We build robot arms for university labs and technical colleges, and those customers now want a whole body from us: a full-size humanoid that walks on two legs and has two five-fingered hands. They'll use it for research on walking and handling, and show it at open days with slow exercises that include standing on one leg. I expect 500 a year from the catalogue. The price has to stay near €80,000, so parts and labour together may cost about €40,000.

The catalogue line will say 41 driven axes, hands included, 69 kg with the battery, 48 V, 350 W on average and two hours of running. Each hand should carry 2 kg, also with the arm stretched out level. I want it adult-sized, between 1.5 and 1.9 m, walking at about 1 m/s on flat indoor floors and fitting through an 800 mm lab door with its arms down. One person should be able to change the battery without tools and without restarting it. Labs hang it from a hoist to start, park and move it. Their shackles have 12 mm pins. Someone standing behind it must be able to stop it, with an emergency stop to ISO 13850.

On our side, the machine shop is good, but the toolroom only makes plain two-part moulds, nothing with slides. Assembly is a few people at benches with hand tools and a small press. A lab technician should be able to take off an arm or a leg without rewiring the robot.

**Design reasoning**

**What one leg has to carry**

The hardest case is standing on one leg. I put the hips 328 mm apart, so the weight hangs 164 mm inside the standing hip: 69 kg × 9.81 × 0.164 m = 111 N m of hip roll, or 121 N m if the robot grows to 75 kg. The foot sets the ankle. With 75 kg on the toe's edge, 170 mm ahead of the ankle, pitch takes 736 N × 0.17 m = 125 N m. On the foot's side edge, at 82 mm, roll takes 60 N m. In a crouch with level thighs each knee sees at most 29 kg × 9.81 × 0.385 m = 110 N m. With the trunk bent level, the two hips share about 33 kg × 9.81 × 0.35 m = 113 N m.

**Twenty-three joints from one drawing**

Of the 41 axes, 12 are in the hands and six, in neck and wrists, are small. That leaves 23 strong joints. If they get half of the €40,000, each may cost less than €900, and I don't expect to buy complete actuators of this torque for that. So I buy frameless motors, reducer sets and bearings, and our shop turns the housings. One layout in four sizes covers all 23:

- 125 mm, stepped planetary 24.9:1, 90 N m rated and 270 peak: hip pitch and knee.
- 105 mm, cycloidal 32:1, 70 and 150 N m: waist, hip yaw and ankle pitch.
- 80 mm, strain wave 100:1, 31 and 70 N m: ankle roll, shoulder pitch and roll.
- 65 mm, strain wave 100:1, 10 and 36 N m: both arm twists and the elbow.

Hip roll would overload the 32:1 drive, so it gets the same motor with 59:1, for 129 N m rated and 200 degrees a second without load. The knee's 110 N m is above its rating, so a crouch with level thighs is a movement and not a resting position.

Every drive is hollow, with a 15 mm cable tube in the larger two sizes and 10 mm in the others. Supply and CAN bus run from driver board to driver board, mostly through these tubes; at the knee and ankle they bend past the joint. Crossed rollers carry the output. Their rings slide into place and are clamped through picked shims, which suits a bench with a small press.

**Keeping the legs light at the bottom**

A knee drive on the knee axis would be simplest. But its bought parts alone weigh 2.1 kg, and the leg swings them at every step. I set the drive 143 mm higher in the thigh and work the shank through a crank and a parallel link with 52 mm levers. The ankle pitch drive likewise sits high in the calf and works a rod with 55 mm levers. The price is force. At the ends of the knee's range, −5 and 140 degrees, the lever stands only 17 degrees off the link's line. If it went on, the two would line up and the leg would give way. So a lug milled on the thigh frame stops the lever cheek 1.5 degrees past either end. There peak torque puts 270 / (0.052 × sin 15.6°) = 19.3 kN into the link. Cranks and lever cheek are therefore 42CrMo4, milled with their pins. Link, thigh frame and shank frame are 7075. The lug takes about 9 kN at that torque, and its root sees some 120 N/mm², less than a third of what 7075 bears; the blow of a fall is to be tested.

For the ankle I consider two rods, with both drives in the calf. That takes another crank, another rod and two more ball joints, and couples the axes. I put the 80 mm roll drive in the ankle itself. Behind the ankle it holds the foot by its output, and in front a plain bush on a shoulder screw takes the other end.

At the hip, pitch, roll and yaw meet in one point. The pitch drive stays in the pelvis, and its bracket holds the roll drive in front. A strap closes the yoke behind, in a ball bearing about 88 mm from the roll drive's rollers, so the leg hangs between two supports. The shoulder repeats this in smaller sizes. Brackets and yokes of hip and shoulder are sawn from extruded channel and angle, then milled, which wastes less metal than solid blocks.

**Arms and hands**

Shoulder to palm is 635 mm. With 2 kg held level, and my estimates for the arm's own mass, the shoulder needs about 25 N m of its 31. The elbow needs 2 × 9.81 × 0.365 = 7.2 N m for the load and about 3.5 for forearm and hand, or 10.7 against 10 rated. Wrist pitch needs about 4.1 against 4. Both have ample peak torque, so lifting is fine, but a long level hold is slightly too much. The next drive size would add weight at the elbow, yet the elbow needs it, with the forearm's twist drive set lower to clear it, and wrist pitch a servo of at least 4.5 N m, a tenth above my estimate; the shoulder must then be worked out again.

Each hand has six bought micro drives: lead screws bend four fingers and the thumb, and a gear motor swings the thumb. Finger segments are sintered PA12, since their rounded, slotted shapes would need slides in a mould. The palm is milled 6061.

**A trunk built round the battery**

Two 8 mm laser-cut side plates form a cage, and the pack slides between them from behind. It carries its door and a handle, finds a floating connector through a funnel and is held by a slam latch. Two hours at 350 W take 700 Wh. Three strings of 4.8 Ah cells would hold only 691, with nothing spare for ageing, so the pack has four: 48 V × 19.2 Ah = 922 Wh. Its 52 cells of 70 g weigh 3.6 kg, which leaves 1.4 of the pack's 5 kg for case, handle and protection. A reserve of 33 V × 2.5 Ah = 82.5 Wh takes over while it is out, enough for 14 minutes at 350 W. Computers sit on the outer faces of the sides, the power board and cameras on a bulkhead in front. The side plates run out through the back cover as two lifting eyes with 14 mm holes.

A red mushroom button stands out of the back on a post. Its two contacts each hold one of two transistor stages in series. When it is pressed the robot crouches, and 1.5 s later the drives lose power. I fit no brakes: 23 of them would cost money and mass, and the robot parks on its hoist. But a limp 75 kg can topple from its crouch onto whoever pressed the button, so hip pitch and roll, knee and both ankle axes need brakes that close without power: ten, at a cost in money, mass, current and drive length. Pelvis and ankle must make room for them without setting the hips wider, which would overload hip roll.

**Covers without slides**

The covers are PC-ABS, and the see-through visor is PC. Each limb's skin parts into two halves that pull straight, with draft, and every opening is formed where core and cavity meet. Screw heads sit in wells. Screws that join two halves go into bought hexagon pillars on short cored bosses, so no thick section sinks the face outside. Thigh and arm covers fit left and right alike; only hip and hand covers are handed, which saves tools. Flat trim is laser cut from sheet, and the chest's light guide is printed.

**Building and parting it**

Each drive is built and closed on the bench, and where a cable runs on through its tube, that goes in there too. The pelvis goes on the waist drive, then come the cage, the head and the trunk's covers, then each side's leg and arm, built outward with their covers, and the battery last. At hip and shoulder the cable is tied just past the joint and ends there in a plug. So once its covers are off, a limb comes off at its screws, one cable tie and one plug.

**Check against the brief**

- 41 driven axes: met, 3 in the trunk, 26 in the limbs and 12 in the hands.
- 69 kg: missed. My estimate by link is 74.6 kg. I know no cheap way to shed 5.6 kg, and brakes and elbow drives add more; hip roll's 129 N m allows 80 kg, which leaves them 5.4 kg. May the catalogue state the weighed figure?
- 48 V: met. 350 W average: to be tested, with the current that holds the brakes open.
- Two hours: met at 350 W, 922 / 350 = 2.6 h with a new pack, and 2.1 h when it has lost a fifth of its capacity. The brakes' current is still to be worked out: if it comes on top of the 350 W, so old a pack has only 19 W for it.
- 2 kg in each hand: the arm's joints meet it for lifting, but miss it for a long level hold, by about 7% at the elbow and a little at the wrist. The fingers' grip is to be tested.
- Height: met, 1,694 mm. 800 mm door: met, about 650 mm. The shoulders measure 550 mm, but the arms must stand about 7 degrees out for the hands to clear the hips.
- 1 m/s: to be tested. The standing leg turns at about 66 degrees a second, and the hip drive reaches 540 without load.
- Flat indoor floors: treaded rubber soles, grip to be tested.
- Standing on one leg: hip torque to be checked at the finished weight, brakes included; while the free leg hangs down it is 121 N m at 75 kg, against 129; stretched out sideways, that leg takes the drive above its rating. With the knee well bent, its drive runs above its 90 N m rating, so long holds need a nearly straight leg. Balance to be tested.
- Battery change: no tools needed, and the reserve lasts long enough; to be tested with users.
- 12 mm shackle pins: met, 14 mm holes. If 80 kg hang on one eye, its neck, 30 mm high and 8 thick, sees 785 N × 34 mm / 1,200 mm³ = 22 N/mm², and 6061-T6 bears 240.
- Stop from behind: missed until the legs have their brakes. Whether the robot then stays up in its locked crouch, also when stopped in mid-step, is to be tested. ISO 13850: latching button and double channel are there, but the 40 mm red knob hides its 24 mm yellow collar, so a wider yellow disc must go behind it; assessment still to be done.
- Two-part moulds: met, but some faces where steel shuts on steel lean by less than 2 degrees and must be fitted with care and kept greased. Bench assembly: planned for hand tools and a press, to be tried. Limb removal: met, with one plug and one cable tie a limb.
- €40,000: not costed. Our own drives in four sizes, shared covers, extruded blanks and 13 strong joints without brakes serve it.
- 500 a year: not shown. That is 500 × 23 = 11,500 drives for a few people at benches, so the hours for each must be worked out before release, and the cost with them.

Weak spots remain. Without power the robot sinks down, and once the legs have brakes its arms still will; the stop's assessment must settle whether shoulders and elbows need them too. Only the knee has hard stops, so elsewhere the controller must hold the limits, also where the leg meets the pelvis at 17 degrees inward and the arm meets the chest at 11. I estimate that peak ankle torque uses 0.9 of the 1 mm gap at the instep. Tolerances can take the rest, so the gap must grow, with a longer shoulder screw. The cables in the arm twists are wound hard at the ends of their range and need a life test.

The model below doesn't have the leg brakes, the stronger elbow drives and wrist servos, the yellow disc or the wider instep gap yet, and I won't release it without all five.

design.py (build123d, millimetres) builds the pieces and their assembly, and ends with product, the parts list, where each made piece names the folder of its shop programs. Part 1 of 5:

FILE: design.py
"""Every link has a frame of its own: X forward, Y left, Z up when the robot stands upright with hanging arms."""
import math
from bisect import bisect
from contextlib import contextmanager
from functools import cache, partial
from itertools import accumulate
from types import SimpleNamespace as Sizes

from build123d import *
from build123d.topology import SkipClean


# ---------------------------------------------------------------- skeleton
HIP_Y, THIGH, SHANK, ANKLE_HEIGHT = 164, 385, 405, 80
KNEE_BACK = 30  # the knee lies behind the line from hip to ankle
WAIST_X, WAIST_Z, SHOULDER_Y, SHOULDER_Z = -20, 96, 220, 510
NECK_X, NECK_Z, NOD_Z = -4, 576, 670
UPPER_ARM, FOREARM, WRIST = 270, 195, 60
SIDES = {"left": 1, "right": -1}
X, Y, Z, ORIGIN = Vector(1, 0, 0), Vector(0, 1, 0), Vector(0, 0, 1), Vector(0, 0, 0)

# axis: parent link, link, place on the parent, direction (both for the left side), range
TRUNK_AXES = {
    "waist": ("pelvis", "torso", (WAIST_X, 0, 0), Z, (-90, 90)),
    "neck yaw": ("torso", "neck", (NECK_X, 0, NOD_Z), Z, (-45, 45)),
    "neck pitch": ("neck", "head", (0, 0, 0), Y, (-23, 23)),
}
LIMB_AXES = {
    "hip pitch": ("pelvis", "hip", (0, HIP_Y, 0), -Y, (-50, 110)),
    "hip roll": ("hip", "hip yoke", (0, 0, 0), X, (-37, 40)),  # the drive's range; the controller keeps the leg off the pelvis, which it meets 17 degrees inward
    "hip yaw": ("hip yoke", "thigh", (0, 0, 0), Z, (-75, 75)),
    "knee": ("thigh", "shank", (-KNEE_BACK, 0, -THIGH), Y, (-5, 140)),
    "ankle pitch": ("shank", "ankle", (KNEE_BACK, 0, -SHANK), -Y, (-30, 52)),
    "ankle roll": ("ankle", "foot", (0, 0, 0), X, (-28, 28)),
    "shoulder pitch": ("torso", "shoulder", (0, SHOULDER_Y, SHOULDER_Z), -Y, (-170, 170)),
    "shoulder roll": ("shoulder", "shoulder yoke", (0, 0, 0), X, (-30, 95)),  # the drive's range; the controller keeps the arm off the chest, which it meets 11 degrees inward
    "arm twist": ("shoulder yoke", "upper arm", (0, 0, -UPPER_ARM), Z, (-170, 170)),
    "elbow": ("upper arm", "elbow yoke", (0, 0, 0), -Y, (0, 118)),
    "forearm twist": ("elbow yoke", "forearm", (0, 0, -FOREARM), Z, (-170, 170)),
    "wrist pitch": ("forearm", "wrist", (0, 0, 0), -Y, (-45, 45)),
    "wrist bend": ("wrist", "hand", (0, 0, -WRIST), -X, (-60, 60)),
}

STANCE_AT, STANCE_TURN = (-7, 0, 775.3), (-121, 0.5, -2)
TRUNK_POSE = {"waist": -1, "neck yaw": 1, "neck pitch": 3}
LIMB_POSE = {
    "hip pitch": (9, 28), "hip roll": (34, 23), "hip yaw": (19, 67),
    "knee": (46, 53), "ankle pitch": (25.7, 19.6), "ankle roll": (-8.6, 16.1),
    "shoulder pitch": (83, 33), "shoulder roll": (40, 60), "arm twist": (-70, -42), "elbow": (31, 109),
    "forearm twist": (-29, -103), "wrist pitch": (-4, -16), "wrist bend": (-40, 39),
}


def turned(axis, angle):
    return Location((0, 0, 0), tuple(axis), angle)


def facing(at, way, x_dir=None):
    """A place with its Z along way."""
    way = Vector(way)
    return Plane(Vector(at), x_dir=x_dir or (Y if abs(way.X) > 0.9 else X), z_dir=way).location


FRAMES = {"pelvis": Pos(STANCE_AT) * turned(Z, STANCE_TURN[0]) * turned(Y, STANCE_TURN[1]) * turned(X, STANCE_TURN[2])}
JOINTS, ANGLES = {}, {}


def point(place, at=ORIGIN):
    return [round(v, 4) for v in (place * Pos(Vector(at))).position]


def heading(place, way):
    return [round(v, 7) for v in (place * Pos(Vector(way))).position - place.position]


def hinge(name, parent, link, at, axis, limits=None, angle=0):
    FRAMES[link], ANGLES[name] = FRAMES[parent] * Pos(Vector(at)) * turned(axis, angle), angle
    JOINTS[name] = {"name": name, "type": "hinge", "on": parent, "moves": link, "at": point(FRAMES[link]), "axis": heading(FRAMES[link], axis)}
    if limits:
        JOINTS[name]["range"] = [round(end - angle, 2) for end in limits]


for axis_name, row in TRUNK_AXES.items():
    hinge(axis_name, *row, TRUNK_POSE[axis_name])
for side_name, sign in SIDES.items():
    for axis_name, (on, moves, (at_x, at_y, at_z), about, ends) in LIMB_AXES.items():
        hinge(f"{side_name} {axis_name}", on if on in FRAMES else f"{side_name} {on}", f"{side_name} {moves}", (at_x, sign * at_y, at_z),
              Vector(sign * about.X, about.Y, sign * about.Z), ends, LIMB_POSE[axis_name][sign < 0])


# ---------------------------------------------------------------- sculpted bodies
def cross_section(x, y0, y1, z0, z1, n, mid, slope, side):
    """The outline across X at x: y0 to y1 wide at height mid, z0 to z1 high. n: 2 an ellipse, 3 full, 6 nearly square; (above, below) if they differ. Both halves lean in from mid by slope, the draft."""
    y, half, edges = (y0 + y1) / 2, (y1 - y0) / 2, []
    for high, power in zip((z1 - mid, z0 - mid), n if isinstance(n, tuple) else (n, n)):
        if abs(high) < 1e-6:
            edges.append(Edge.make_line((x, y1, mid), (x, y0, mid)))
            continue
        lean = min(slope * abs(high), 0.6 * half)
        turns = [k * math.pi / 200 for k in range(201)]
        rise = [abs(math.sin(t)) ** (2 / power) if 0 < k < 200 else 0 for k, t in enumerate(turns)]
        fine = [complex(y + (half - lean * r) * math.copysign(abs(math.cos(t)) ** (2 / power), math.cos(t)), mid + high * r) for t, r in zip(turns, rise)]
        run = [0, *accumulate(abs(b - a) for a, b in zip(fine, fine[1:]))]
        spots = [(bisect(run, s := run[-1] * k / 12) - 1, s) for k in range(1, 12)]
        points = [Vector(x, p.real, p.imag) for p in (fine[0], *(fine[i] + (fine[i + 1] - fine[i]) * (s - run[i]) / (run[i + 1] - run[i]) for i, s in spots), fine[-1])]
        ways = [Vector(0, -lean, way * high).normalized() * (run[-1] / 12) for way in (1, -1)]
        edges.append(Edge.make_spline(points, ways, parameters=list(range(13)), scale=False))
    return Wire([edges[side < 0], Edge.make_line((x, y0, mid), (x, y1, mid))] if side else edges)


def rounded(s, depth, how):
    """Rows that close the end s over depth: a "dome", a barrel about "y" or "z" (which narrows at its tip, for draft), or "flat" with an edge of that radius."""
    x, y0, y1, z0, z1, n, mid = s
    y, out = (y0 + y1) / 2, []
    for f in (0.12, 0.2, 0.3, 0.4, 0.5, 0.6, 0.7, 0.8, 0.87, 0.93, 0.97, 0.99, 1):
        fy, fz = {"dome": (f, f), "y": (1, f), "z": (f, 1 - (1 - f) ** 4 * 1.3), "flat": (1, 1)}[how]
        edge = abs(depth) * (1 - f) * (how == "flat")
        out.append((x + depth * (1 - math.sqrt(1 - f * f)), y + (y0 - y) * fy + edge, y + (y1 - y) * fy - edge, mid + (z0 - mid) * fz + edge, mid + (z1 - mid) * fz - edge, n, mid))
    return out


def even(rows):
    """Rows at even steps, on curves that pass through the given ones and never overshoot them: a loft through uneven sections bulges."""
    flat = [(*r[:5], *(r[5] if isinstance(r[5], tuple) else (r[5], r[5])), r[6]) for r in rows]
    steps = [math.hypot(b[0] - a[0], max(abs(v - u) for u, v in zip(a[1:5], b[1:5]))) for a, b in zip(flat, flat[1:])]
    rates = [[(v - u) / h for u, v in zip(a, b)] for a, b, h in zip(flat, flat[1:], steps)]
    slopes = [rates[0], *([2 * p * q / (p + q) if p * q > 0 else 0 for p, q in zip(a, b)] for a, b in zip(rates, rates[1:])), rates[-1]]
    out, count = [], min(max(round(sum(steps) / 15), len(rows) + 4), 30)
    for i in range(count):
        s, k = i * sum(steps) / (count - 1), 0
        while k < len(steps) - 1 and s > steps[k]:
            s, k = s - steps[k], k + 1
        t, h = s / steps[k], steps[k]
        r = [(1 + 2 * t) * (1 - t) ** 2 * a + t * (1 - t) ** 2 * h * p + t * t * (3 - 2 * t) * b + t * t * (t - 1) * h * q for a, b, p, q in zip(flat[k], flat[k + 1], slopes[k], slopes[k + 1])]
        out.append((*r[:5], (r[5], r[6]), r[7]))
    return out


def laid(rows, wall, start, end, past):
    rows = [(*r[:5], r[5] if len(r) > 5 else 2.5, r[6] if len(r) > 6 else (r[3] + r[4]) / 2) for r in rows]
    if wall:
        slope = lambda k, i: (rows[min(k + 1, len(rows) - 1)][i] - rows[max(k - 1, 0)][i]) / (rows[min(k + 1, len(rows) - 1)][0] - rows[max(k - 1, 0)][0])
        rows = [(r[0], *(r[i] + wall * math.hypot(1, slope(k, i)) * (1 if i % 2 else -1) for i in range(1, 5)), *r[5:]) for k, r in enumerate(rows)]
    for way, how in ((1, start), (-1, end)):
        first, rest = (rows[0], rows[1:]) if way > 0 else (rows[-1], rows[-2::-1])
        first = (first[0] + way * (wall if how else -past * bool(wall)), *first[1:])
        rows = ((rounded(first, way * max(how[0] - wall, 1), how[1]) if how else [first]) + rest)[::way]
    return even(rows)


def body(rows, wall=0.0, start=None, end=None, side=0, past=1.0, draft=1.5, at=Plane.XY):
    """A smooth solid along X through rows (x, y0, y1, z0, z1, n, mid); n and mid may be left off; mid = z0 (a flat bottom) is for solid bodies with square or dome ends only.
    start, end: (depth, "dome", "y", "z" or "flat") closes that end inside the first or last x, round or with an edge radius, and the next row lies further in than depth; None cuts it square and leaves it open.
    With wall: the room inside, which runs past an open end. side: 1 or -1 gives only what lies above or below mid; a room then reaches 1 past it, so that a half shell is the one less the other. at: where X, Y and Z lie."""
    rows = [(*r[:6], r[6] - side * bool(wall)) for r in laid(rows, wall, start, end, past)]
    near = [(rows[max(k - 1, 0)], rows[min(k + 1, len(rows) - 1)]) for k in range(len(rows))]
    steep = [min(math.hypot(1, max(abs(b[1] - a[1]), abs(b[2] - a[2])) / (b[0] - a[0])), 4) for a, b in near]
    return Solid.make_loft([at * cross_section(*r, math.tan(math.radians(draft)) * s, side) for r, s in zip(rows, steep)])


# ---------------------------------------------------------------- outlines and features
CUT, FLIP = Mode.SUBTRACT, turned(X, 180)
LEAD_IN, PLAY, BOND = 0.4, 0.04, 0.06  # chamfer at a seat; what a spigot, and a bonded part, is smaller than its bore
REAMING = 0.2  # what a reamer takes off the diameter
UP, DOWN = (Align.CENTER, Align.CENTER, Align.MIN), (Align.CENTER, Align.CENTER, Align.MAX)
# ISO 4762 by thread: pitch, clearance hole, head, counterbore, key
METRIC = {2: Sizes(pitch=0.4, clear=2.4, head=3.8, sink=4.4, key=1.5), 2.5: Sizes(pitch=0.45, clear=2.9, head=4.5, sink=5.2, key=2), 3: Sizes(pitch=0.5, clear=3.4, head=5.5, sink=6.2, key=2.5),
          4: Sizes(pitch=0.7, clear=4.5, head=7, sink=7.6, key=3), 5: Sizes(pitch=0.8, clear=5.5, head=8.5, sink=9.2, key=4), 6: Sizes(pitch=1, clear=6.6, head=10, sink=10.6, key=5),
          8: Sizes(pitch=1.25, clear=9, head=13, sink=14, key=6)}
FINE = {12: 1, 16: 1}  # the threads of the main switch and the stop button


def wrap(*wheels):
    """The outline that a band takes round circles (u, v, radius), anticlockwise; a negative radius is a hollow, 0 a corner."""
    spans, edges = [], []
    for (u0, v0, r0), (u1, v1, r1) in zip(wheels, wheels[1:] + wheels[:1]):
        out = math.atan2(v1 - v0, u1 - u0) - math.acos((r0 - r1) / math.hypot(u1 - u0, v1 - v0))
        spans.append(out)
    for k, (u, v, r) in enumerate(wheels):
        start, sweep = spans[k - 1], math.copysign((math.copysign(1, r) * (spans[k] - spans[k - 1])) % math.tau, r)
        on = [Vector(u + r * math.cos(start + sweep * f), v + r * math.sin(start + sweep * f)) for f in (0, 0.5, 1)]
        u1, v1, r1 = wheels[(k + 1) % len(wheels)]
        edges += [Edge.make_three_point_arc(*on)] if r else []
        edges.append(Edge.make_line(on[2], (u1 + r1 * math.cos(spans[k]), v1 + r1 * math.sin(spans[k]))))
    return Face(Wire(edges))


def figure(*corners, r=0):
    """A polygon of corners (u, v) or (u, v, radius)."""
    points, arcs = [Vector(c[:2]) for c in corners], []
    for k, corner in enumerate(corners):
        radius, here = corner[2] if len(corner) > 2 else r, points[k]
        a, b = (points[k - 1] - here).normalized(), (points[(k + 1) % len(points)] - here).normalized()
        half = math.acos(a.dot(b)) / 2
        arcs.append([here + a * (radius / math.tan(half)), here + (a + b).normalized() * (radius / math.sin(half) - radius), here + b * (radius / math.tan(half))] if radius else [here])
    edges = []
    for arc, after in zip(arcs, arcs[1:] + arcs[:1]):
        edges += [Edge.make_three_point_arc(*arc)] if len(arc) > 1 else []
        edges += [Edge.make_line(arc[-1], after[0])] if (arc[-1] - after[0]).length > 1e-6 else []
    return Face(Wire(edges))


def oblong(u0, u1, v0, v1, r=0):
    return figure((u0, v0), (u1, v0), (u1, v1), (u0, v1), r=r)


def disc(u, v, r):
    return Face(Wire.make_circle(r, Plane((u, v, 0))))


def prism(axis, a, b, face):
    """An outline drawn out from a to b along X (drawn in y, z), Y (in x, z) or Z (in x, y)."""
    plane = Plane.YZ if axis.X else Plane.XZ if axis.Y else Plane.XY
    return Solid.extrude(face.moved(Pos(axis * a) * plane.location), axis * (b - a))


def slab(axis, a, b, *faces, mode=Mode.ADD):
    """Extrudes outlines from a to b in the piece that is being built."""
    plane = Plane.YZ if axis.X else Plane.XZ if axis.Y else Plane.XY
    extrude([face.moved(Pos(axis * min(a, b)) * plane.location) for face in faces], abs(b - a), dir=axis, mode=mode)


def lathe(*corners, mode=Mode.ADD):
    """Revolves a section of (diameter, z) about Z."""
    revolve(figure(*[(d / 2, *rest) for d, *rest in corners]).moved(Plane.XZ.location), Axis.Z, mode=mode)


def sleeve(inside, outside, z0, z1, c=0.2):
    """A ring with its four edges broken."""
    lathe((inside, z0 + c), (inside + 2 * c, z0), (outside - 2 * c, z0), (outside, z0 + c), (outside, z1 - c), (outside - 2 * c, z1), (inside + 2 * c, z1), (inside, z1 - c))


def circle_of(count, diameter, z=0, first=0):
    return [turned(Z, first + 360 * k / count) * Pos(diameter / 2, 0, z) for k in range(count)]


def drill(places, diameter, depth):
    """Holes that go in against each place's Z."""
    with Locations(*places):
        Cylinder(diameter / 2, depth, align=DOWN, mode=CUT)


def bore(places, diameter, depth):
    """Seats with a lead-in at the mouth."""
    drill(places, diameter, depth)
    with Locations(*places):
        Cone(diameter / 2, diameter / 2 + LEAD_IN, LEAD_IN, align=DOWN, mode=CUT)


def tap(places, size, depth):
    """Blind threads, with the core hole two pitches deeper."""
    drill(places, size, depth)
    drill(places, size - METRIC[size].pitch, depth + 2 * METRIC[size].pitch)


def reamed(places, diameter, depth):
    """Blind holes for dowels, with the drilled hole a little deeper."""
    drill(places, diameter, depth)
    drill(places, round(diameter - REAMING, 1), depth + (1 if diameter < 5 else 1.2))


def counterbore(seats, size, under, over):
    """Holes for cap screws whose heads bear at the seats."""
    drill(seats, METRIC[size].clear, under)
    if over:
        drill([seat * Pos(0, 0, over) for seat in seats], METRIC[size].sink, over)


def tie_holes(place, apart, depth):
    """Two holes for a cable tie, on both sides of a place."""
    drill([place * Pos(s * apart, 0, 0) for s in (1, -1)], 3.4, depth)


def moved(places, z):
    return [place * Pos(0, 0, z) for place in places]


def socket(place, plug):
    """The mouth for a plug, which comes out along the place's Z with its pins along X."""
    with Locations(place):
        Box(*SOCKETS[plug], align=DOWN, mode=CUT)


SOCKETS = {"Nano-Fit 2x2": (6.4, 6.9, 6.2), "JST PH 2": (6.2, 4.9, 4.7), "JST GH 4": (6.6, 4.6, 3.2), "JST XH 4": (12.7, 6.1, 5.2), "XT30": (10.6, 5.6, 6.2), "USB-C": (8.8, 3, 6.8)}


# ---------------------------------------------------------------- standard parts
def make_cap_screw(size, length):
    m = METRIC[size]
    with BuildPart() as screw:
        lathe((0, -length), (0.76 * size, -length), (size, 0.12 * size - length), (size, 0), (m.head, 0), (m.head, 0.9 * size), (m.head - 0.2 * size, size), (0, size))
        with BuildSketch(Plane.XY.offset(size)):
            RegularPolygon(m.key / 2, 6, major_radius=False)
        extrude(amount=-0.55 * size, mode=CUT)
    return screw.part


def make_set_screw(size, length):
    with BuildPart() as screw:
        lathe((0, -length), (0.7 * size, -length), (size, 0.15 * size - length), (size, 0), (0, 0))
        with BuildSketch():
            RegularPolygon(size / 4, 6, major_radius=False)
        extrude(amount=-0.6 * size, mode=CUT)
    return screw.part


def make_countersunk_screw(size, length):
    head = 2.24 * size  # ISO 10642
    with BuildPart() as screw:
        lathe((0, -length), (0.76 * size, -length), (size, 0.12 * size - length), (size, (size - head) / 2), (head, 0), (0, 0))
        with BuildSketch():
            RegularPolygon(0.3125 * size, 6, major_radius=False)
        extrude(amount=-0.4 * size, mode=CUT)
    return screw.part


# ISO 7379 by the shoulder's diameter: thread and its length, head and its height, key
SHOULDERED = {8: Sizes(size=6, thread=11, head=13, high=5.5, key=4), 10: Sizes(size=8, thread=13, head=16, high=7, key=5)}


def make_shoulder_screw(d, length):
    m, shoulder = SHOULDERED[d], d - 0.03
    with BuildPart() as screw:
        lathe((0, -length - m.thread), (m.size - 1.4, -length - m.thread), (m.size, 0.7 - length - m.thread), (m.size, -length), (shoulder, -length), (shoulder, 0), (m.head, 0), (m.head, m.high - 0.6), (m.head - 1.2, m.high), (0, m.high))
        with BuildSketch(Plane.XY.offset(m.high)):
            RegularPolygon(m.key / 2, 6, major_radius=False)
        extrude(amount=-0.6 * m.high, mode=CUT)
    return screw.part


def make_dowel(size, length):
    with BuildPart() as dowel:
        Cylinder(size / 2, length, align=UP)
        chamfer(dowel.edges().filter_by(GeomType.CIRCLE), size / 10)
    return dowel.part


def make_ring(bore, outside, width):
    """A bearing's ring, a bush, a washer or a spacer."""
    with BuildPart() as ring:
        sleeve(bore, outside, 0, width)
    return ring.part


# bore, inner ring's outside, outside, width
BEARINGS = {"6802": (15, 17.9, 24, 5), "6804": (20, 23.8, 32, 7), "6004": (20, 27, 42, 12), "6800": (10, 12.9, 19, 5)}
KNEE_BEARING, THRUST_WASHER, PIVOT_BUSH = (25, 30, 42, 17), (26, 44, 1.45), (10, 12, 6)  # needle bearing NA4905; washer and bush: bore, outside, width
# ISO 12240-1 spherical plain bearings: ball and ring are the widths of the inner and the outer ring; cap is the end washer that clamps the ball
GE15 = Sizes(bore=15, sphere=22, outside=26, ball=12, ring=9, cap=20, grams=26)
GE12 = Sizes(bore=12, sphere=18, outside=22, ball=10, ring=7, cap=16, grams=15)
CAP_T, CAP_SCREW, COLLAR, NIP = 2.5, (4, 10), 0.5, 0.2  # a pin has a collar under the ball, and ends short of the washer


def seat_of(outside):
    """The bore in aluminium that still grips a steel ring of this size when it is 60 K warmer."""
    return round(outside - 0.015 - 0.0007 * outside, 2)


def make_joint_ball(j):
    with BuildPart() as ball:
        sleeve(j.bore, j.outside, COLLAR, COLLAR + j.ball)
        with Locations((0, 0, COLLAR + j.ball / 2)):
            Sphere((j.sphere - PLAY) / 2, mode=Mode.INTERSECT)
    return ball.part


def make_joint_ring(j):
    middle = COLLAR + j.ball / 2
    with BuildPart() as ring:
        sleeve(j.bore, j.outside, middle - j.ring / 2, middle + j.ring / 2)
        with Locations((0, 0, middle)):
            Sphere((j.sphere + PLAY) / 2, mode=CUT)
    return ring.part


def make_end_washer(j):
    hole, sink = METRIC[CAP_SCREW[0]].clear, 2.24 * CAP_SCREW[0]
    with BuildPart() as washer:
        lathe((hole, 0), (j.cap, 0), (j.cap, CAP_T - 1), (j.cap - 2, CAP_T), (sink, CAP_T), (hole, CAP_T - (sink - hole) / 2))
    return washer.part


def eye_span(j, face):
    """Where the eye round a ball joint begins and ends, if its pin stands on that face."""
    return face + 1, face + 3 + j.ring


def eye_for(j, place):
    """The ring's seat. Its lip lies toward the pin's root, so the eye can't come off the ring."""
    mouth = place * Pos(0, 0, eye_span(j, 0)[1])
    bore([mouth], seat_of(j.outside), j.ring + 1)
    drill([mouth], j.outside - 3, j.ring + 2)


def pin_for(j, *places):
    """Pins that are one with their lever, tapped for the end washer."""
    with Locations(*places):
        Cylinder(j.bore / 2 + 1.5, COLLAR, align=UP)
        Cylinder((j.bore - SNUG) / 2, COLLAR + j.ball - NIP, align=UP)
    tap(moved(places, COLLAR + j.ball - NIP), *CAP_SCREW)


# ---------------------------------------------------------------- mouldings
DRAFT, BOSS_DRAFT, PIN_DRAFT, SHUT_OFF = (math.tan(math.radians(angle)) for angle in (1, 0.8, 0.56, 5))  # the last is for steel that shuts on steel
FLOOR = 2.5  # the plastic under the head of a cover screw
PILLAR_STUD, PILLAR_THREAD, BOSS_HOLE = (2.9, 6), 8, 2.4  # cover screws go into hexagon pillars, whose studs cut their thread in short bosses


def cone(u, v, z0, z1, r, slope):
    return Solid.make_cone(r, r + slope * (z1 - z0), z1 - z0, Plane((u, v, z0))) if slope else Solid.make_cylinder(r, z1 - z0, Plane((u, v, z0)))


def tapered(u0, u1, v0, v1, r, z0, z1, slope):
    """A rounded block that grows by slope from z0 to z1."""
    g = slope * (z1 - z0)
    return Solid.make_loft([oblong(u0 - e, u1 + e, v0 - e, v1 + e, max(r + e, 0.3)).outer_wire().moved(Pos(0, 0, z)) for e, z in ((0, z0), (g, z1))], ruled=True)


def boss(place, pillar, wall):
    """A short boss for a pillar that reaches it from the place. It is cored down to the wall and 0.6 as thick, so the face outside doesn't sink."""
    return (cone(0, 0, pillar, pillar + 24, BOSS_HOLE / 2 + 0.6 * wall, PIN_DRAFT) - cone(0, 0, pillar - 1, pillar + 25, BOSS_HOLE / 2, -PIN_DRAFT)).moved(place)


def both(*spots):
    """Pillars in pairs, from u, z and length."""
    return {(s * u, z): length for u, z, length in spots for s in (1, -1)}


def blended(room, pads, r):
    """A room less its pads, with round corners where they meet it."""
    rest = room.cut(*pads)
    return rest.fillet(r, new_edges(room, *pads, combined=rest))


def moulding(outer, room=None, dents=(), pads=(), windows=(), at=Location()):
    """What the two halves of a mould form. The cavity: outer less its dents. The core: room less its pads, and the windows. at: the parting plane, Z toward the cavity."""
    with SkipClean():
        return Sizes(outer=outer.cut(*dents) if dents else outer, hollows=([room.cut(*pads) if pads else room] if room else []) + list(windows), at=at)


def moulded(form):
    with SkipClean(), BuildPart() as piece:
        add(form.outer, clean=False)
        if form.hollows:
            add(form.hollows, clean=False, mode=CUT)
    return max(piece.part.solids(), key=lambda solid: len(solid.faces()))


def mirrored(form):
    """The moulding for the other side."""
    plane = Plane(form.at)
    flip = lambda v: Vector(v.X, -v.Y, v.Z)
    return Sizes(outer=form.outer.mirror(Plane.XZ), hollows=[h.mirror(Plane.XZ) for h in form.hollows], at=facing(flip(plane.origin), flip(plane.z_dir), flip(plane.x_dir)))


def other_hand(piece):
    with BuildPart() as twin:
        add(piece.mirror(Plane.XZ), clean=False)
    return twin.part


# ---------------------------------------------------------------- the drives
# A drive's Z points out of its output face, which lies at z = 0. Two stacks, each in two diameters.
LEG_STACK = dict(nose_z=-1.5, seat_z=-10, joint_z=-8.5, carrier_z=-22, gears_z=-36, stator_z=(-38, -60), shield_z=(-61, -64), board_z=-68, length=80,
                 tube=(15, 17), bearing="6804", seal=(25, 32, 4), board=89, board_hole=17, post_circle=76, cap_screw=(3, 10), dowel=(4, 12), foot=10, stack="large")
ARM_STACK = dict(nose_z=-1, seat_z=-7, roller_z=(-2.5, -12.5), rollers=2, joint_z=-5, skirt_z=-14, carrier_z=-18, gears_z=-28, stator_z=(-30, -47), shield_z=(-48, -51), board_z=-55, length=66,
                 tube=(10, 12), bearing="6802", seal=(18, 24, 3), board=59, board_hole=13, post_circle=41, cap_screw=(2.5, 10), dowel=(2, 8), stack="small", gearing="strain wave", ratio=-100)
# mount, out: screw size, length, count, circle, metal under the head; grams: stator, rotor, ring, carrier, sun, one crossed roller
# rating: rated torque and the peak that the driver allows, in N m, and the speed without load in degrees a second
TEETH = Sizes(sun=33, planet=29, ring=91, step=23, output=85, planets=4)  # size 125, module 1: stepped planets roll in a fixed ring and in an output ring
D125 = Sizes(**LEG_STACK, size=125, nose=105, roller=(70, 100), rollers=1, roller_z=(-3, -16), skirt_z=-17.5, ring=(TEETH.ring, 104), sun=TEETH.sun, stator=(78, 112), rotor=66, pilot=46, mount=(5, 25, 6, 116, 3.4), out=(6, 20, 8, 60, 3.8),
             gearing="planetary", ratio=round((1 + TEETH.ring / TEETH.sun) / (1 - TEETH.ring * TEETH.step / (TEETH.planet * TEETH.output)), 1), rating=(90, 270, 540), grams=(620, 170, 290, 660, 45, 350))
D105 = Sizes(**LEG_STACK, size=105, nose=82, roller=(60, 76), rollers=2, roller_z=(-3.5, -19.5), skirt_z=-21, ring=(74, 86), sun=32, stator=(64, 92), rotor=53, pilot=34, mount=(5, 25, 6, 95, 3.4), out=(6, 20, 6, 48, 3.8),
             gearing="cycloidal", ratio=-32, rating=(70, 150, 375), grams=(420, 130, 250, 450, 52, 85))
D105_SLOW = Sizes(**{**vars(D105), "ratio": -59, "rating": (129, 225, 200)})
D105_DEEP = Sizes(**{**vars(D105), "seat_z": -15.5, "mount": (*D105.mount[:4], 8.9)})  # with a long nose, for the 14 mm plates that carry a whole leg or the trunk
D80 = Sizes(**ARM_STACK, size=80, nose=58, roller=(40, 51), ring=(45, 60), sun=42.6, stator=(47, 68), rotor=38, pilot=21, mount=(3, 20, 6, 72, 2.9), out=(4, 14, 6, 31, 3.8), foot=8,
            rating=(31, 70, 360), grams=(190, 60, 185, 85, 60, 25))
D65 = Sizes(**ARM_STACK, size=65, nose=47, roller=(30, 41), ring=(37, 50), sun=34.6, stator=(37, 53), rotor=30, pilot=15, mount=(3, 20, 4, 58, 2.9), out=(3, 14, 6, 23.5, 3.8), foot=7,
            rating=(10, 36, 540), grams=(110, 35, 125, 48, 40, 20))
# the bought hollow actuator of wrists and neck
SERVO = Sizes(size=50, nose=34, nose_z=-1, seat_z=-7, length=40, pilot=14, tube=(9, 11), mount=(3, 8, 4, 42.5, 2.9), out=(3, 8, 4, 22, 2.8), foot=6, dowel=None, stack="servo", rating=(4, 10, 360))
DRIVES = (D125, D105, D80, D65)
BOARD_T, PHASE_PITCH, PHASE_PIN = 1.6, 5, 1.4
PRESSED, SNUG, SLIP = 0.04, 0.02, 0.01  # interference under tubes and bushes, and in the bores of bearings; clearance at clamped and floating rings
SUN_STRAIN = 0.0025  # the rotor shaft is this much larger than the bore of its sun
SHIM, SHIM_NIP = 0.2, 0.02  # each crossed roller ring is clamped through a shim, picked from 0.1 to 0.5 to stand this much proud of its measured pocket
SEAL_WALL, SEAL_LIP, WEB, SUN_WIDTH = 1.5, 1.2, 6, 6  # the wall between gears and motor and its lip behind the seal, the rotor shaft's web, and the teeth of sun and fixed ring
RING_FLANGE, SHIELD_FLANGE = 3, 1.5  # the ring gear's flange is clamped between front plate and housing by the drive's mounting screws
STACK_SCREW, STATOR_KEY = 12, (2, 8)  # the length of the two screws that hold these three together on the bench; the pin that clocks the stator
OUTPUT_RING, ROTOR_TRACK = 2, (15, 19)  # the encoder magnets' diameters over the rotor shaft's; the rotor's poles lie far out, so that each chip sees its own ring alone
# sockets on the driver boards: angle, radius of the mouth, 1 if the plug comes out outward
PORTS = {"large": {"J1": (0, 30, 1), "J2": (90, 24, -1), "J3": (180, 34, 1)}, "small": {"J1": (0, 25, 1), "J2": (90, 15.5, -1)}}
OUTLET_FUSES = {"large": 10, "ankle": 5, "small": 5, "forearm": 2}  # amperes, ahead of the last socket of each kind of driver board
PEG_BACK, PEGS = 4.6, {4: [0], 6: [0], 8: [-2.35, 2.35]}  # the pegs of Micro-Fit 3.0 headers, by their number of pins


def socket_pins(d, ref):
    """The last socket lies behind the fuse, and takes a plug of its own, so that the supply can't be plugged into it."""
    return 6 if ref == max(PORTS[d.stack]) else 4 if d.stack == "small" else 8


def roller_width(d):
    return (d.roller_z[0] - d.roller_z[1]) / d.rollers


def clamp_z(d):
    """The shoulders of ring gear and carrier, behind the shims."""
    return d.roller_z[1] - SHIM + SHIM_NIP


def seal_z(d):
    """The front of the seal wall, and the end of the sun's hub, behind the seal."""
    front = d.stator_z[0] + SEAL_WALL
    return front, front - d.seal[2] - 1


def carrier_threads(d):
    """Places, size and depth; they are blind, to keep the grease in."""
    return moved(out_seats(d), d.joint_z - d.out[4]), d.out[0], d.out[1] - d.out[4] + d.joint_z + 1.3


def flange_pin_place(d):
    """The inner end of the sunk pin that holds the flange on the carrier."""
    return Pos(d.out[3] / 2, 0, -d.dowel[1] - 0.5)


def mount_seats(d):
    """Where the heads of the screws bear that hold a drive's housing."""
    return circle_of(d.mount[2], d.mount[3], d.seat_z + d.mount[4], 180 / d.mount[2])


def out_seats(d):
    return circle_of(d.out[2], d.out[3], d.out[4], 180 / d.out[2])


def dowel_place(d, z):
    return Pos(-d.out[3] / 2, 0, z)


def cap_places(d, z):
    return circle_of(4, (d.size + d.stator[1]) / 2, z, 45)


def post_places(d, z):
    return circle_of(4, d.post_circle, z, 45)


def stack_seats(d):
    return circle_of(2, d.mount[3] - 1, d.skirt_z + 1.8, 0)


def stator_key_place(d):
    """The inner end of the pin in the stator's notch."""
    return facing((0, d.size / 2 - STATOR_KEY[1], d.stator_z[0] - 6), Y)


def housing_back(d):
    return d.shield_z[1] + SHIELD_FLANGE


def phase_places(d, z):
    return [Pos(k * PHASE_PITCH, 5 - d.board / 2, z) for k in (-1, 0, 1)]


def seat_for(d, place, lead_in=True):
    """Bore and sunk screw holes for a drive's housing; where no tool gets at the mouth, the chamfer on the housing's nose leads in alone."""
    (bore if lead_in else drill)([place * Pos(0, 0, d.seat_z) * FLIP], d.nose, -d.seat_z)
    counterbore([place * p for p in mount_seats(d)], d.mount[0], d.mount[4], -d.seat_z - d.mount[4])


def hub_for(d, place, depth=None):
    """Pilot bore, dowel hole and sunk screw holes for a drive's output."""
    depth = depth or d.foot
    bore([place * FLIP], d.pilot, depth)
    counterbore([place * p for p in out_seats(d)], d.out[0], d.out[4], depth - d.out[4])
    if d.dowel:
        drill([place * dowel_place(d, 0) * turned(X, 180)], d.dowel[0] + 0.1, d.foot)


def stack_holes(d, z, depth):
    """The ways of the mounting and the stack screws, from the level z."""
    drill(moved(mount_seats(d), z - d.seat_z - d.mount[4]), METRIC[d.mount[0]].clear, depth)
    drill([Pos(p.position.X, p.position.Y, z) for p in stack_seats(d)], METRIC[d.cap_screw[0]].clear, depth)


def make_front_plate(d):
    """Holds the crossed rollers against its lip, and has the drive's nose and seat."""
    c, nose, race = LEAD_IN, d.nose - PLAY, d.roller[1] + SLIP
    with BuildPart() as plate:
        lathe((d.roller[1] - 4, d.nose_z), (nose - 2 * c, d.nose_z), (nose, d.nose_z - c), (nose, d.seat_z), (d.size - 2 * c, d.seat_z), (d.size, d.seat_z - c), (d.size, d.skirt_z),
              (race + 2 * c, d.skirt_z), (race, d.skirt_z + c), (race, d.roller_z[0]), (d.roller[1] - 4, d.roller_z[0]))
        stack_holes(d, d.seat_z, d.seat_z - d.skirt_z)
        counterbore(stack_seats(d), d.cap_screw[0], 1, d.seat_z - stack_seats(d)[0].position.Z)
    return plate.part


def make_housing(d):
    front, back, c = d.skirt_z - RING_FLANGE, housing_back(d), LEAD_IN
    with BuildPart() as housing:
        lathe((d.ring[1] + 2 * c, front), (d.size, front), (d.size, back), (d.stator[1] + 2 * c, back), (d.stator[1], back + c), (d.stator[1], seal_z(d)[0]), (d.ring[1], seal_z(d)[0]), (d.ring[1], front - c))
        for seats, size, length in ((mount_seats(d), *d.mount[:2]), (stack_seats(d), d.cap_screw[0], STACK_SCREW)):
            grip = seats[0].position.Z - front
            tap(moved(seats, -grip), size, math.ceil(length - grip + 1.3))
        tap([p * FLIP for p in cap_places(d, back)], d.cap_screw[0], 8)
        drill(moved([stator_key_place(d)], STATOR_KEY[1]), *STATOR_KEY)
    return housing.part


def make_output_flange(d):
    c, pilot, bore = LEAD_IN, d.pilot - PLAY, d.roller[0] - SLIP
    with BuildPart() as flange:
        lathe((d.pilot - 2.5, 2), (pilot - 2 * c, 2), (pilot, 2 - c), (pilot, 0), (bore + 4, 0), (bore + 4, d.roller_z[0]), (bore, d.roller_z[0]), (bore, d.joint_z + c), (bore - 2 * c, d.joint_z), (d.pilot - 2.5, d.joint_z))
        drill(moved(out_seats(d), -d.out[4]), METRIC[d.out[0]].clear, -d.joint_z)
        drill(circle_of(2, d.out[3]), d.dowel[0], -d.joint_z)
    return flange.part


def make_end_shield(d):
    bore, inner, outside, width = BEARINGS[d.bearing]
    (face, back), c, spigot = d.shield_z, LEAD_IN, d.stator[1] - PLAY
    with BuildPart() as shield:
        lathe((outside - 3, back), (d.post_circle - 6, back), (d.post_circle - 6, d.board_z), (d.post_circle + 6, d.board_z), (d.post_circle + 6, back), (d.size, back), (d.size, housing_back(d)), (spigot, housing_back(d)),
              (spigot, face + 0.7), (outside + 4, face + 0.7), (outside + 4, face + width), (outside + 2 * c, face + width), (seat_of(outside), face + width - c), (seat_of(outside), face), (outside - 3, face))
        with BuildSketch(Plane.XY.offset(back)):  # the land is cut away, down to four posts for the board
            Circle(d.size / 2)
            Rectangle(d.size, 6, rotation=45, mode=CUT)
            Rectangle(d.size, 6, rotation=-45, mode=CUT)
        extrude(amount=d.board_z - back, mode=CUT)
        drill(post_places(d, face + 1)[::2], 2.5, 10)
        drill(cap_places(d, face), METRIC[d.cap_screw[0]].clear, 4)
        drill(phase_places(d, face + 1), 4.2, 5)
    return shield.part


def make_rotor_shaft(d):
    """Is located by the bearing in the end shield; its nose floats in the one in the carrier."""
    bore, inner, _, width = BEARINGS[d.bearing]
    front, back, shoulder, hub, c = d.carrier_z + width, d.shield_z[1], d.shield_z[0] + width, seal_z(d)[1], 0.3
    hole, seat, web = d.tube[1] + 0.6, round(bore * (1 + SUN_STRAIN), 2), hub - 2
    with BuildPart() as shaft:
        lathe((hole, front), (bore - 2 * c, front), (bore - SLIP, front - c), (bore - SLIP, d.carrier_z - 0.2), (seat, d.carrier_z - 0.5), (seat, hub), (inner, hub), (inner, web + 1), (d.rotor + 1.6, web + 1), (d.rotor + 1.6, web),
              (d.rotor - BOND, web), (d.rotor - BOND, web - WEB), (inner, web - WEB), (inner, shoulder), (bore + SNUG, shoulder), (bore + SNUG, back + c), (bore - 2 * c, back), (hole, back))
    return shaft.part


def form_seal_wall(d):
    """Parts the greased gears from the motor. It is drawn from its flat face, which lies on the housing's step, so its Z is the drive's -Z."""
    r, seat, width = (d.stator[1] - 2 * BOND) / 2, (d.seal[1] - PRESSED) / 2, d.seal[2]
    outer = revolved((0, 0), (r, 0), (r, SEAL_WALL), (seat + SEAL_WALL + 0.1, SEAL_WALL, 0.5), (seat + SEAL_WALL, width + SEAL_LIP, 0.5), (0, width + SEAL_LIP))
    room = revolved((0, -1), (seat + LEAD_IN + 1, -1), (seat, LEAD_IN), (seat, width), (seat - 2, width), (seat - 2, width + 2), (0, width + 2))
    return moulding(outer, room)


def make_seal_wall(d):
    return moulded(form_seal_wall(d))


def make_shaft_seal(bore, outside, width):
    """Its lip looks toward the gears, and runs on the ground hub of the sun."""
    with BuildPart() as seal:
        lathe((outside, 0), (outside, width - 0.3), (outside - 0.6, width), (bore + 1.4, width), (bore - 0.1, 0.8), (bore + 1.2, 0.4), (bore + 2.6, width - 1), (outside - 2, width - 1), (outside - 2, 0))
    return seal.part


def make_roller_shim(d, outer):
    bore = d.roller[1] - 4 if outer else d.roller[0]
    with BuildPart() as shim:
        slab(Z, 0, SHIM, disc(0, 0, bore / 2 + 1.9))
        slab(Z, 0, SHIM, disc(0, 0, bore / 2 + 0.1), mode=CUT)
    return shim.part


def make_cable_tube(d):
    bore, outside, back = d.tube[0], d.tube[1] + PRESSED, d.board_z + 2
    with BuildPart() as tube:
        lathe((bore + 0.8, d.joint_z), (outside, d.joint_z), (outside, back + 0.3), (outside - 0.6, back), (bore + 0.6, back), (bore, back + 0.3), (bore, d.joint_z - 0.4))
    return tube.part


def make_stator(d):
    (bore, outside), (front, back) = d.stator, d.stator_z
    with BuildPart() as stator:
        lathe((outside - 1, front), (outside - BOND, front - 0.5), (outside - BOND, back + 3), (bore, back + 3), (bore, front - 3), (outside - 4, front - 3), (outside - 4, front))
        with BuildSketch(Plane.XY.offset(back)):  # the end turns of twelve coils
            with PolarLocations((bore + outside - 4) / 4, 12):
                RectangleRounded((outside - bore) / 2 - 4, 0.22 * bore, 1.5)
        extrude(amount=front - back - 0.5)
        slab(Z, front - 8, front, oblong(-(STATOR_KEY[0] + BOND) / 2, (STATOR_KEY[0] + BOND) / 2, stator_key_place(d).position.Y - 0.3, outside), mode=CUT)
        with Locations(*phase_places(d, back + 4)):
            Cylinder(PHASE_PIN / 2, back + 5 - d.board_z + BOARD_T, align=DOWN)
    return stator.part


def make_rotor(d):
    with BuildPart() as rotor:
        sleeve(d.rotor, d.stator[0] - 1, d.stator_z[1] + 2, d.stator_z[0] - 2)
        slab(Z, seal_z(d)[1] - 2, d.stator_z[0], disc(0, 0, d.rotor / 2 + 1), mode=CUT)
        with PolarLocations((d.stator[0] - 1) / 2, 14):  # the gaps between the magnets
            Box(3, 1.2, 2 * d.length, mode=CUT)
    return rotor.part


def make_ring_gear(d):
    """The flanged ring gear, pin ring or circular spline; its skirt clamps the crossed roller's outer ring."""
    skirt, race, spigot, under = d.roller[1] - 4, d.roller[1] - PLAY, d.ring[1] - PLAY, d.skirt_z - RING_FLANGE
    teeth = d.gears_z + SUN_WIDTH if d.gearing == "planetary" else d.carrier_z
    with BuildPart() as ring:
        lathe((0, clamp_z(d)), (race, clamp_z(d)), (race, d.skirt_z), (d.size, d.skirt_z), (d.size, under), (spigot, under), (spigot, d.gears_z), (0, d.gears_z))
        drill([Location()], skirt, -teeth)
        drill([Pos(0, 0, teeth)], d.ring[0], d.length)
        stack_holes(d, d.skirt_z, RING_FLANGE)
    return ring.part


def make_carrier(d):
    """The output with its ring and stepped planets, or with its two cycloid discs, or the flexspline. The rotor's front bearing sits in its back."""
    (outside, width), first = BEARINGS[d.bearing][2:], d.carrier_z - 0.5
    with BuildPart() as carrier:
        lathe((d.tube[1], d.joint_z), (d.roller[0] - SLIP, d.joint_z), (d.roller[0] - SLIP, clamp_z(d)), (d.roller[0] + 4, clamp_z(d)), (d.roller[0] + 4, d.carrier_z), (d.tube[1], d.carrier_z))
        if d.gearing == "planetary":
            orbit, row = TEETH.sun + TEETH.planet, d.gears_z + SUN_WIDTH + 0.5
            lathe((d.roller[0], d.carrier_z + 3), (TEETH.output + 9, d.carrier_z + 3), (TEETH.output + 9, row), (TEETH.output, row), (TEETH.output, d.carrier_z), (d.roller[0], d.carrier_z))
            with Locations(*circle_of(TEETH.planets, orbit, d.gears_z)):
                for across, high in ((TEETH.planet - 0.6, SUN_WIDTH), (TEETH.step - 0.6, first - d.gears_z), (8, d.carrier_z - d.gears_z)):
                    Cylinder(across / 2, high, align=UP)
        elif d.gearing == "cycloidal":
            for z in (first, first - 7):
                sleeve(d.sun + 0.6, d.ring[0] - 0.6, z - 6.5, z)
            with Locations(*circle_of(8, (d.ring[0] + d.sun) / 2, d.carrier_z)):
                Cylinder(4, d.carrier_z - d.gears_z - 1, align=DOWN)
        else:
            lathe((d.roller[0], d.carrier_z + 1), (d.ring[0] - 0.6, d.carrier_z + 1), (d.ring[0] - 0.6, d.gears_z), (d.sun + 0.6, d.gears_z), (d.sun + 0.6, d.carrier_z), (d.roller[0], d.carrier_z))
        bore([Pos(0, 0, d.carrier_z) * FLIP], outside - SNUG, width)
        drill([Pos(0, 0, d.carrier_z) * FLIP], outside - 3, width + 0.5)
        drill([Pos(d.out[3] / 2, 0, 0)], d.dowel[0], d.dowel[1] + 1.5)
        drill(*carrier_threads(d))
    return carrier.part


def make_sun(d):
    """The sun, the double eccentric with its rollers, or the wave generator, on its hardened hub."""
    bore, nose = BEARINGS[d.bearing][0], d.carrier_z - 0.5
    with BuildPart() as sun:
        sleeve(bore, d.seal[0], seal_z(d)[1], nose, LEAD_IN)
        sleeve(bore + 1, d.sun, d.gears_z, {"planetary": d.gears_z + SUN_WIDTH, "cycloidal": nose, "strain wave": d.gears_z + 7}[d.gearing])
    return sun.part


def make_rotor_magnet_ring(d):
    """A thin web leads from the hub, round the output's ring, to the magnet track."""
    (bore, inner, outside, _), (face, back) = BEARINGS[d.bearing], d.shield_z
    hub, recess, track, rim = outside - 4, bore + OUTPUT_RING + 1, bore + ROTOR_TRACK[0], bore + ROTOR_TRACK[1]
    with BuildPart() as ring:
        lathe((bore, face), (inner, face), (inner, face - 1), (hub, face - 1), (hub, back - 0.4), (rim, back - 0.4), (rim, d.board_z + 2), (track, d.board_z + 2), (track, back - 1), (recess, back - 1), (recess, back), (bore, back))
    return ring.part


def make_driver_board(d):
    """The bare board; its parts face away from the motor, so its Y is the drive's -Y."""
    with BuildPart() as board:
        Cylinder(d.board / 2, BOARD_T, align=UP)
        drill([Pos(0, 0, BOARD_T)], d.board_hole, BOARD_T)
        drill(post_places(d, BOARD_T)[1::2], 2.7, BOARD_T)
        drill([turned(Z, 180) * p for p in phase_places(d, BOARD_T)], PHASE_PIN + 0.2, BOARD_T)
        for ref, (angle, mouth, outward) in PORTS[d.stack].items():
            drill([turned(Z, -angle) * Pos(mouth - PEG_BACK * outward, y, BOARD_T) for y in PEGS[socket_pins(d, ref)]], 3, BOARD_T)
        if d.stack == "small":
            drill(cap_places(D65, BOARD_T), 2 * BOARD_NOTCH, BOARD_T)
    return board.part


BOARD_NOTCH, CAP_WALL, CAP_TONGUE = 4.6, 1.6, 7  # the knee's loom is tied to a hammer-headed tongue behind its plug


def form_drive_cap(d):
    """Drawn from its rim, which lies on the end shield, so its Y is the drive's -Y. Two of its four wells have no floor: there the screws bear on the shield itself."""
    high, r, size = d.length + d.shield_z[1], d.size / 2, d.cap_screw[0]
    board, well, ring = d.shield_z[1] - d.board_z + BOARD_T, METRIC[size].sink / 2, (d.size + d.stator[1]) / 4
    turn = lambda corners: Solid.revolve(figure(*corners).moved(Plane.XZ.location), 360, Axis.Z)
    outer = turn([(0, 0), (r, 0), (r - DRAFT * high, high, 2.5), (0, high)])
    room = turn([(0, -1), (r - CAP_WALL, -1), (r - CAP_WALL - DRAFT * high, high - CAP_WALL, 1), (0, high - CAP_WALL)])
    quarters = [turned(Z, 45 + 90 * k) for k in range(4)]
    dents = [tapered(ring - well, r + 6, -well, well, well - 0.1, floor, high + 1, DRAFT).moved(q) for q, floor in zip(quarters, (FLOOR, -1) * 2)]
    backs = [tapered(ring - well - 1.2, r + 6, -well - 1.2, well + 1.2, well + 1, -2, high, DRAFT).moved(q) for q in quarters]
    ribs = [tapered(d.post_circle / 2 - 2, d.post_circle / 2 + 2, -0.6, 0.6, 0.4, board, high, DRAFT).moved(q) for q in quarters[::2]]  # these two press on the board
    pads = [tapered(r - CAP_TONGUE + u0, r - CAP_TONGUE + u1, -half, half, 0.4, board - 1 - CAP_WALL, board, DRAFT) for u0, u1, half in ((0.5, 9, 1.5), (0, 1.4, 3))] if d is D125 else []
    windows = [cone(ring, 0, -1, FLOOR + 0.5, METRIC[size].clear / 2, 0).moved(q) for q in quarters[::2]] + [cone(0, 0, board, high + 1, d.tube[1] / 2 + 4, -DRAFT)]
    for ref, (angle, mouth, outward) in PORTS[d.stack].items():
        half = 3.5 + 0.75 * socket_pins(d, ref)
        span = (mouth - 12, r + 4) if outward > 0 else (0, mouth + 11.5)
        windows.append(tapered(*span, -half, half, 1.5, board - 1 if outward > 0 else high - 4, high + 1, SHUT_OFF if outward > 0 else -DRAFT).moved(turned(Z, -angle)))
        if outward > 0:
            dents.append(windows.pop())
    return moulding(outer, blended(room, backs + ribs, CAP_WALL / 2), dents, pads, windows)


def make_drive_cap(d):
    return moulded(form_drive_cap(d))


SERVO_PORTS = {"J1": facing((SERVO.size / 2 - 3, 0, -33), X), "J2": facing((0, 16, -35), -Y)}


def make_servo_case():
    d = SERVO
    with BuildPart() as case:
        lathe((30.4, d.nose_z), (d.nose - PLAY, d.nose_z), (d.nose - PLAY, d.seat_z), (d.size, d.seat_z), (d.size, 2 - d.length), (d.size - 4, -d.length), (d.size - 10, -d.length), (d.size - 11, 0.5 - d.length),
              (d.tube[1] + 0.4, 0.5 - d.length), (d.tube[1] + 0.4, -9), (30.4, -9))
        drill(moved(mount_seats(d), -d.mount[4]), 3, 7)
        slab(Z, -d.length, -30, oblong(-6, 6, -6, SERVO_PORTS["J2"].position.Y), mode=CUT)
        slab(Z, -d.length, -29, oblong(d.size / 2 - 3, d.size, -7, 7), mode=CUT)
        for place in SERVO_PORTS.values():
            socket(place, "Nano-Fit 2x2")
    return case.part


def make_servo_output():
    d = SERVO
    with BuildPart() as output:
        lathe((d.pilot - 2, 2), (d.pilot - PLAY, 2), (d.pilot - PLAY, 0), (30.3, 0), (30.3, -8.95), (d.tube[1], -8.95), (d.tube[1], -29), (d.tube[0], -29), (d.tube[0], -4))
        drill(moved(out_seats(d), -d.out[4]), 3, 7)
    return output.part


# ---------------------------------------------------------------- hip and shoulder: pitch, roll and twist about one centre
def gimbal(pitch, roll, twist, foot_y, roll_x, twist_z, **more):
    return Sizes(pitch=pitch, roll=roll, twist=twist, foot_y=foot_y, roll_x=roll_x, twist_z=twist_z, pitch_hub=facing((0, foot_y, 0), Y, -X),
                 roll_seat=facing((roll_x, 0, 0), X, -Y), roll_hub=facing((roll_x, 0, 0), X, -Z), twist_seat=facing((0, 0, twist_z), -Z, X), **more)


HIP = gimbal(D125, D105_SLOW, D105_DEEP, -76, 54, -164.5, half=28, root=35, arm_x=(-52, -39), drum_x=-43, strap_x=(-62, -54), bearing="6004", strap_screw=(4, 12), strap_pin=(5, 14), pins_y=(-4.5, 4.5), cover_z=(-45, -115), tie_y=-46, tie_z=-48)
SHOULDER = gimbal(D80, D80, D65, -58, 40, -136, half=15, root=15, arm_x=(-43.5, -37.5), drum_x=-38.5, strap_x=(-50.5, -44.5), bearing="6800", strap_screw=(3, 10), strap_pin=(3, 10), pins_y=(0,), cover_z=(-52, -84), tie_y=-32, tie_z=-38)
ELBOW = gimbal(None, D65, D65, 0, 34, -108, root=16, tie_z=-22)

SEAT_RELIEF, YOKE_FILLET = 11, 4  # the extruded fillet of the hip yoke dips 1 below the milled seat, so that the cutter runs out and the drive clears it
QUARTER = turned(Z, 90)  # the elbow yoke is drawn like the other two, and fitted a quarter turn round


def hub_radius(d):
    return d.out[3] / 2 + METRIC[d.out[0]].sink / 2 + 3


def ring_radius(d):
    return d.size / 2 + 1.5


def strap_places(g, x, spots):
    return [facing((x, y, g.twist_z - (g.twist.nose_z + g.twist.seat_z) / 2), -X) for y in spots]


def strap_seats(g):
    return strap_places(g, g.strap_x[0] + g.strap_screw[0], (-g.half / 2, g.half / 2))


def strap_dowels(g):
    """Where the dowels that carry the strap's load leave the yoke; they stand out by one diameter."""
    return strap_places(g, g.strap_x[1], g.pins_y)


def drum_mounts(g):
    """x, z and height of the two screws of the black drum cover."""
    return [(g.drum_x, z, ring_radius(g.roll)) for z in (-9, 9)]


def make_gimbal_bracket(g):
    """A U on the pitch output: the roll drive sits in its front wall, the strap's bearing in its back wall."""
    r, ring, front, wall = hub_radius(g.pitch), ring_radius(g.roll), g.roll_x + g.roll.nose_z, g.roll_x + g.roll.seat_z
    (outside, width), root, blend = BEARINGS[g.bearing][2:], g.foot_y + g.pitch.foot - 2.5, 11
    with BuildPart() as bracket:
        slab(Y, g.foot_y, g.foot_y + g.pitch.foot, oblong(g.arm_x[0], front, -r, r))
        slab(X, wall, front, wrap((0, 0, ring), (root, r + blend, -blend), (g.foot_y, r, 0), (g.foot_y, -r, 0), (root, -r - blend, -blend)))
        slab(X, *g.arm_x, figure((ring, -14), (ring, 14), (g.foot_y + g.pitch.foot, r), (g.foot_y + g.pitch.foot, -r)))
        slab(X, g.drum_x, g.drum_x + 3, oblong(ring - 10, ring, -14, 14))
        hub_for(g.pitch, g.pitch_hub)
        seat_for(g.roll, g.roll_seat, lead_in=False)
        bore([facing((g.arm_x[0], 0, 0), -X)], seat_of(outside), width)
        drill([facing((g.arm_x[0], 0, 0), -X)], outside - 3, g.arm_x[1] - g.arm_x[0])
        tap([facing((x, y, z), Y) for x, z, y in drum_mounts(g)], 3, 7)
        tie_holes(facing((g.arm_x[0], g.tie_y, 0), -X), 4, g.arm_x[1] - g.arm_x[0])
    return bracket.part


def make_yoke(g):
    """An L on the roll output that carries the twist drive; the loom runs in a groove down its cheek."""
    front, bottom, top, r = g.roll_x + g.roll.foot, g.twist_z - g.twist.nose_z, g.twist_z - g.twist.seat_z, hub_radius(g.roll)
    port, groove = g.twist_z + g.twist.length - 6.5, 4.5 if g.twist.stack == "large" else 2.2 if g.roll is D65 else 3
    neck = g.roll_x - (YOKE_FILLET if g is HIP else 1)
    with BuildPart() as yoke:
        slab(X, g.roll_x, front, wrap((0, 0, r), (-g.root, top, 0), (g.root, top, 0)))
        slab(Z, bottom, top, wrap((0, 0, ring_radius(g.twist)), (neck, -g.root, 0), (front, -g.root, 0), (front, g.root, 0), (neck, g.root, 0)))
        if g.pitch:
            slab(Z, bottom, top, wrap((0, 0, ring_radius(g.twist)), (g.strap_x[1], g.half, 0), (g.strap_x[1], -g.half, 0)))
            tap(moved(strap_seats(g), g.strap_x[0] + g.strap_screw[0] - g.strap_x[1]), g.strap_screw[0], g.strap_screw[1] - 2)
            reamed(strap_dowels(g), g.strap_pin[0] - SNUG, g.strap_pin[1] - g.strap_pin[0])
            if g is HIP:
                slab(Y, -g.root, g.root, oblong(g.roll_x - YOKE_FILLET, g.roll_x, top, top + YOKE_FILLET - 1))
                slab(Y, -ring_radius(g.twist), ring_radius(g.twist), figure((g.roll_x - SEAT_RELIEF, top), (g.roll_x - SEAT_RELIEF + 3, top - 1, 8), (g.roll_x, top - 1, YOKE_FILLET), (g.roll_x, top + 9)), mode=CUT)
        else:
            drill([facing((front, -x, z), X) for x, z, _ in ELBOW_MOUNTS], 3, g.roll.foot)
        slab(X, g.roll_x + 3, front, oblong(-groove, groove, port, 0), mode=CUT)
        tie_holes(facing((front, 0, g.tie_z), X), groove + 3, g.roll.foot)
        slab(X, g.roll_x, front, oblong(-groove - 4.5, groove + 4.5, port - 7, port + 20, 4.5), mode=CUT)
        hub_for(g.roll, g.roll_hub)
        seat_for(g.twist, g.twist_seat, lead_in=False)
    return yoke.part


def make_strap(g):
    """Closes the yoke behind the roll drive. Its stub slides into the bracket's bearing by hand and floats there, since the drive's own bearing locates the yoke."""
    bore, inner, _, width = BEARINGS[g.bearing]
    bottom, thick = g.twist_z - g.twist.nose_z - 0.8, g.strap_x[1] - g.strap_x[0]
    with BuildPart() as strap:
        slab(X, *g.strap_x, wrap((0, 0, 0.6 * g.half + 2), (-0.6 * g.half, bottom + 3, 3), (0.6 * g.half, bottom + 3, 3)))
        slab(X, g.strap_x[1], g.arm_x[0], disc(0, 0, inner / 2))
        slab(X, g.arm_x[0], g.arm_x[0] + width, disc(0, 0, (bore - SLIP) / 2))
        counterbore(strap_seats(g), g.strap_screw[0], thick, g.strap_screw[0])
        drill(moved(strap_dowels(g), thick), g.strap_pin[0] + SNUG, thick)
        drill([facing((g.strap_x[0], 0, z), -X) for z in g.cover_z], 3, thick)
    return strap.part


# ---------------------------------------------------------------- pelvis
PELVIS_Y = HIP_Y + HIP.foot_y  # the pitch drives' output faces
PELVIS_SEAT = facing((0, PELVIS_Y, 0), Y, Z) * turned(Z, 0)
BRIDGE_Z, BRIDGE_HALF = (64, 76), 24
BRIDGE_SEATS = [facing((x, PELVIS_Y + D125.seat_z + 3.4, s * sum(BRIDGE_Z) / 2), Y) for s in (1, -1) for x in (-15, 0, 15)]
WAIST_HUB, WAIST_SEAT = facing((WAIST_X, 0, WAIST_Z), -Z, X), facing((0, 0, WAIST_Z), -Z, X)
PELVIS_MOUNTS = [(-22, 70, 62), (22, 70, 62), (0, -70, 42)]  # y, z, and how far behind the waist axis
BRIDGE_NOSE = (0, -70, 30)  # y, z and x of the front shell's screw
BOTH_WAYS = (Location(), turned(Z, 180))


def make_pelvis_side():
    with BuildPart() as side:
        r, top = ring_radius(D125), BRIDGE_Z[1] - 3
        slab(Y, PELVIS_Y + D125.seat_z, PELVIS_Y + D125.nose_z, wrap((0, 0, r), (BRIDGE_HALF - 3, top, 3), (3 - BRIDGE_HALF, top, 3), (0, 0, r), (3 - BRIDGE_HALF, -top, 3), (BRIDGE_HALF - 3, -top, 3)))
        seat_for(D125, PELVIS_SEAT)
        counterbore(BRIDGE_SEATS, 5, 3.4, 6)
    return side.part


def bridge(z0, z1, back, front, seats):
    """A plate between the pelvis sides, tapped for them and for the back shell."""
    y = PELVIS_Y + D125.seat_z
    slab(Z, z0, z1, figure((BRIDGE_HALF, -y), (front, -30, 20), (front, 30, 20), (BRIDGE_HALF, y), (-BRIDGE_HALF, y), (back, 32, 6), (back, -32, 6), (-BRIDGE_HALF, -y)))
    tap([way * seat for way in BOTH_WAYS for seat in moved(seats, -3.4)], 5, 14)
    tap([facing((back, u, v), -X) for u, v, _ in PELVIS_MOUNTS if z0 < v < z1], 3, 7)


def make_pelvis_deck():
    with BuildPart() as deck:
        bridge(*BRIDGE_Z, WAIST_X - PELVIS_MOUNTS[0][2], BRIDGE_NOSE[2], BRIDGE_SEATS[:3])
        slab(Z, BRIDGE_Z[1], WAIST_Z, disc(WAIST_X, 0, hub_radius(D105) + 1))
        hub_for(D105, WAIST_HUB, WAIST_Z - BRIDGE_Z[0])
    return deck.part


def make_pelvis_tie():
    with BuildPart() as tie:
        bridge(-BRIDGE_Z[1], -BRIDGE_Z[0], WAIST_X - PELVIS_MOUNTS[2][2], BRIDGE_NOSE[2], BRIDGE_SEATS[3:])
        tap([facing((BRIDGE_NOSE[2], *BRIDGE_NOSE[:2]), X)], 3, 7)
        slab(Z, -BRIDGE_Z[1], -BRIDGE_Z[0], figure((16, -54), (16, 54), (-22, 54), (-48, 24), (-48, -24), (-22, -54), r=8), mode=CUT)
    return tie.part


# ---------------------------------------------------------------- thigh and knee
KNEE_DRIVE = (8, -242)  # x and z on the thigh
CRANK_Y, CRANK_T, LINK_T = 26, 10, 9
PIN_Y = CRANK_Y + CRANK_T
KNEE_SEAT = facing((KNEE_DRIVE[0], CRANK_Y, KNEE_DRIVE[1]), Y, Z)
THIGH_HUB = facing((0, 0, HIP.twist_z), -Z, -Y)
THIGH_TOP, THIGH_HALF = HIP.twist_z - D105.foot, CRANK_Y + D125.nose_z
LUG_X, LUG_T = (-41, 57), 7
LUG_SEATS = [facing((x, s * (THIGH_HALF + LUG_T), THIGH_TOP - 10), Y * s) for s in (1, -1) for x in LUG_X]
THIGH_MOUNTS = [(-12, -196, 59.5), (12, -196, 59.5)]
FITTED = (8, 12)  # shoulder screws as fitted bolts, in reamed holes through both parts: diameter and length of the shoulder
PIN_BOSS = 12  # a lever's radius round its pin


def fitted_holes(seats, under):
    """The reamed and tapped holes for fitted bolts that have so much of another part under their heads. The shoulder stays off the floor, so the head clamps."""
    m = SHOULDERED[FITTED[0]]
    drill(moved(seats, -under), FITTED[0], FITTED[1] + 1 - under)
    tap(moved(seats, -FITTED[1] - 1), m.size, m.thread + 1)


def on_lever(at, y=PIN_Y):
    return facing((at[0], y, at[1]), Y)


def lever(radius, rise):
    return radius * math.cos(math.radians(rise)), radius * math.sin(math.radians(rise))


KNEE_LEVER, ANKLE_LEVER = lever(52, 53), lever(55, 0)
KNEE_SPAN = (-KNEE_BACK - KNEE_DRIVE[0], -THIGH - KNEE_DRIVE[1])
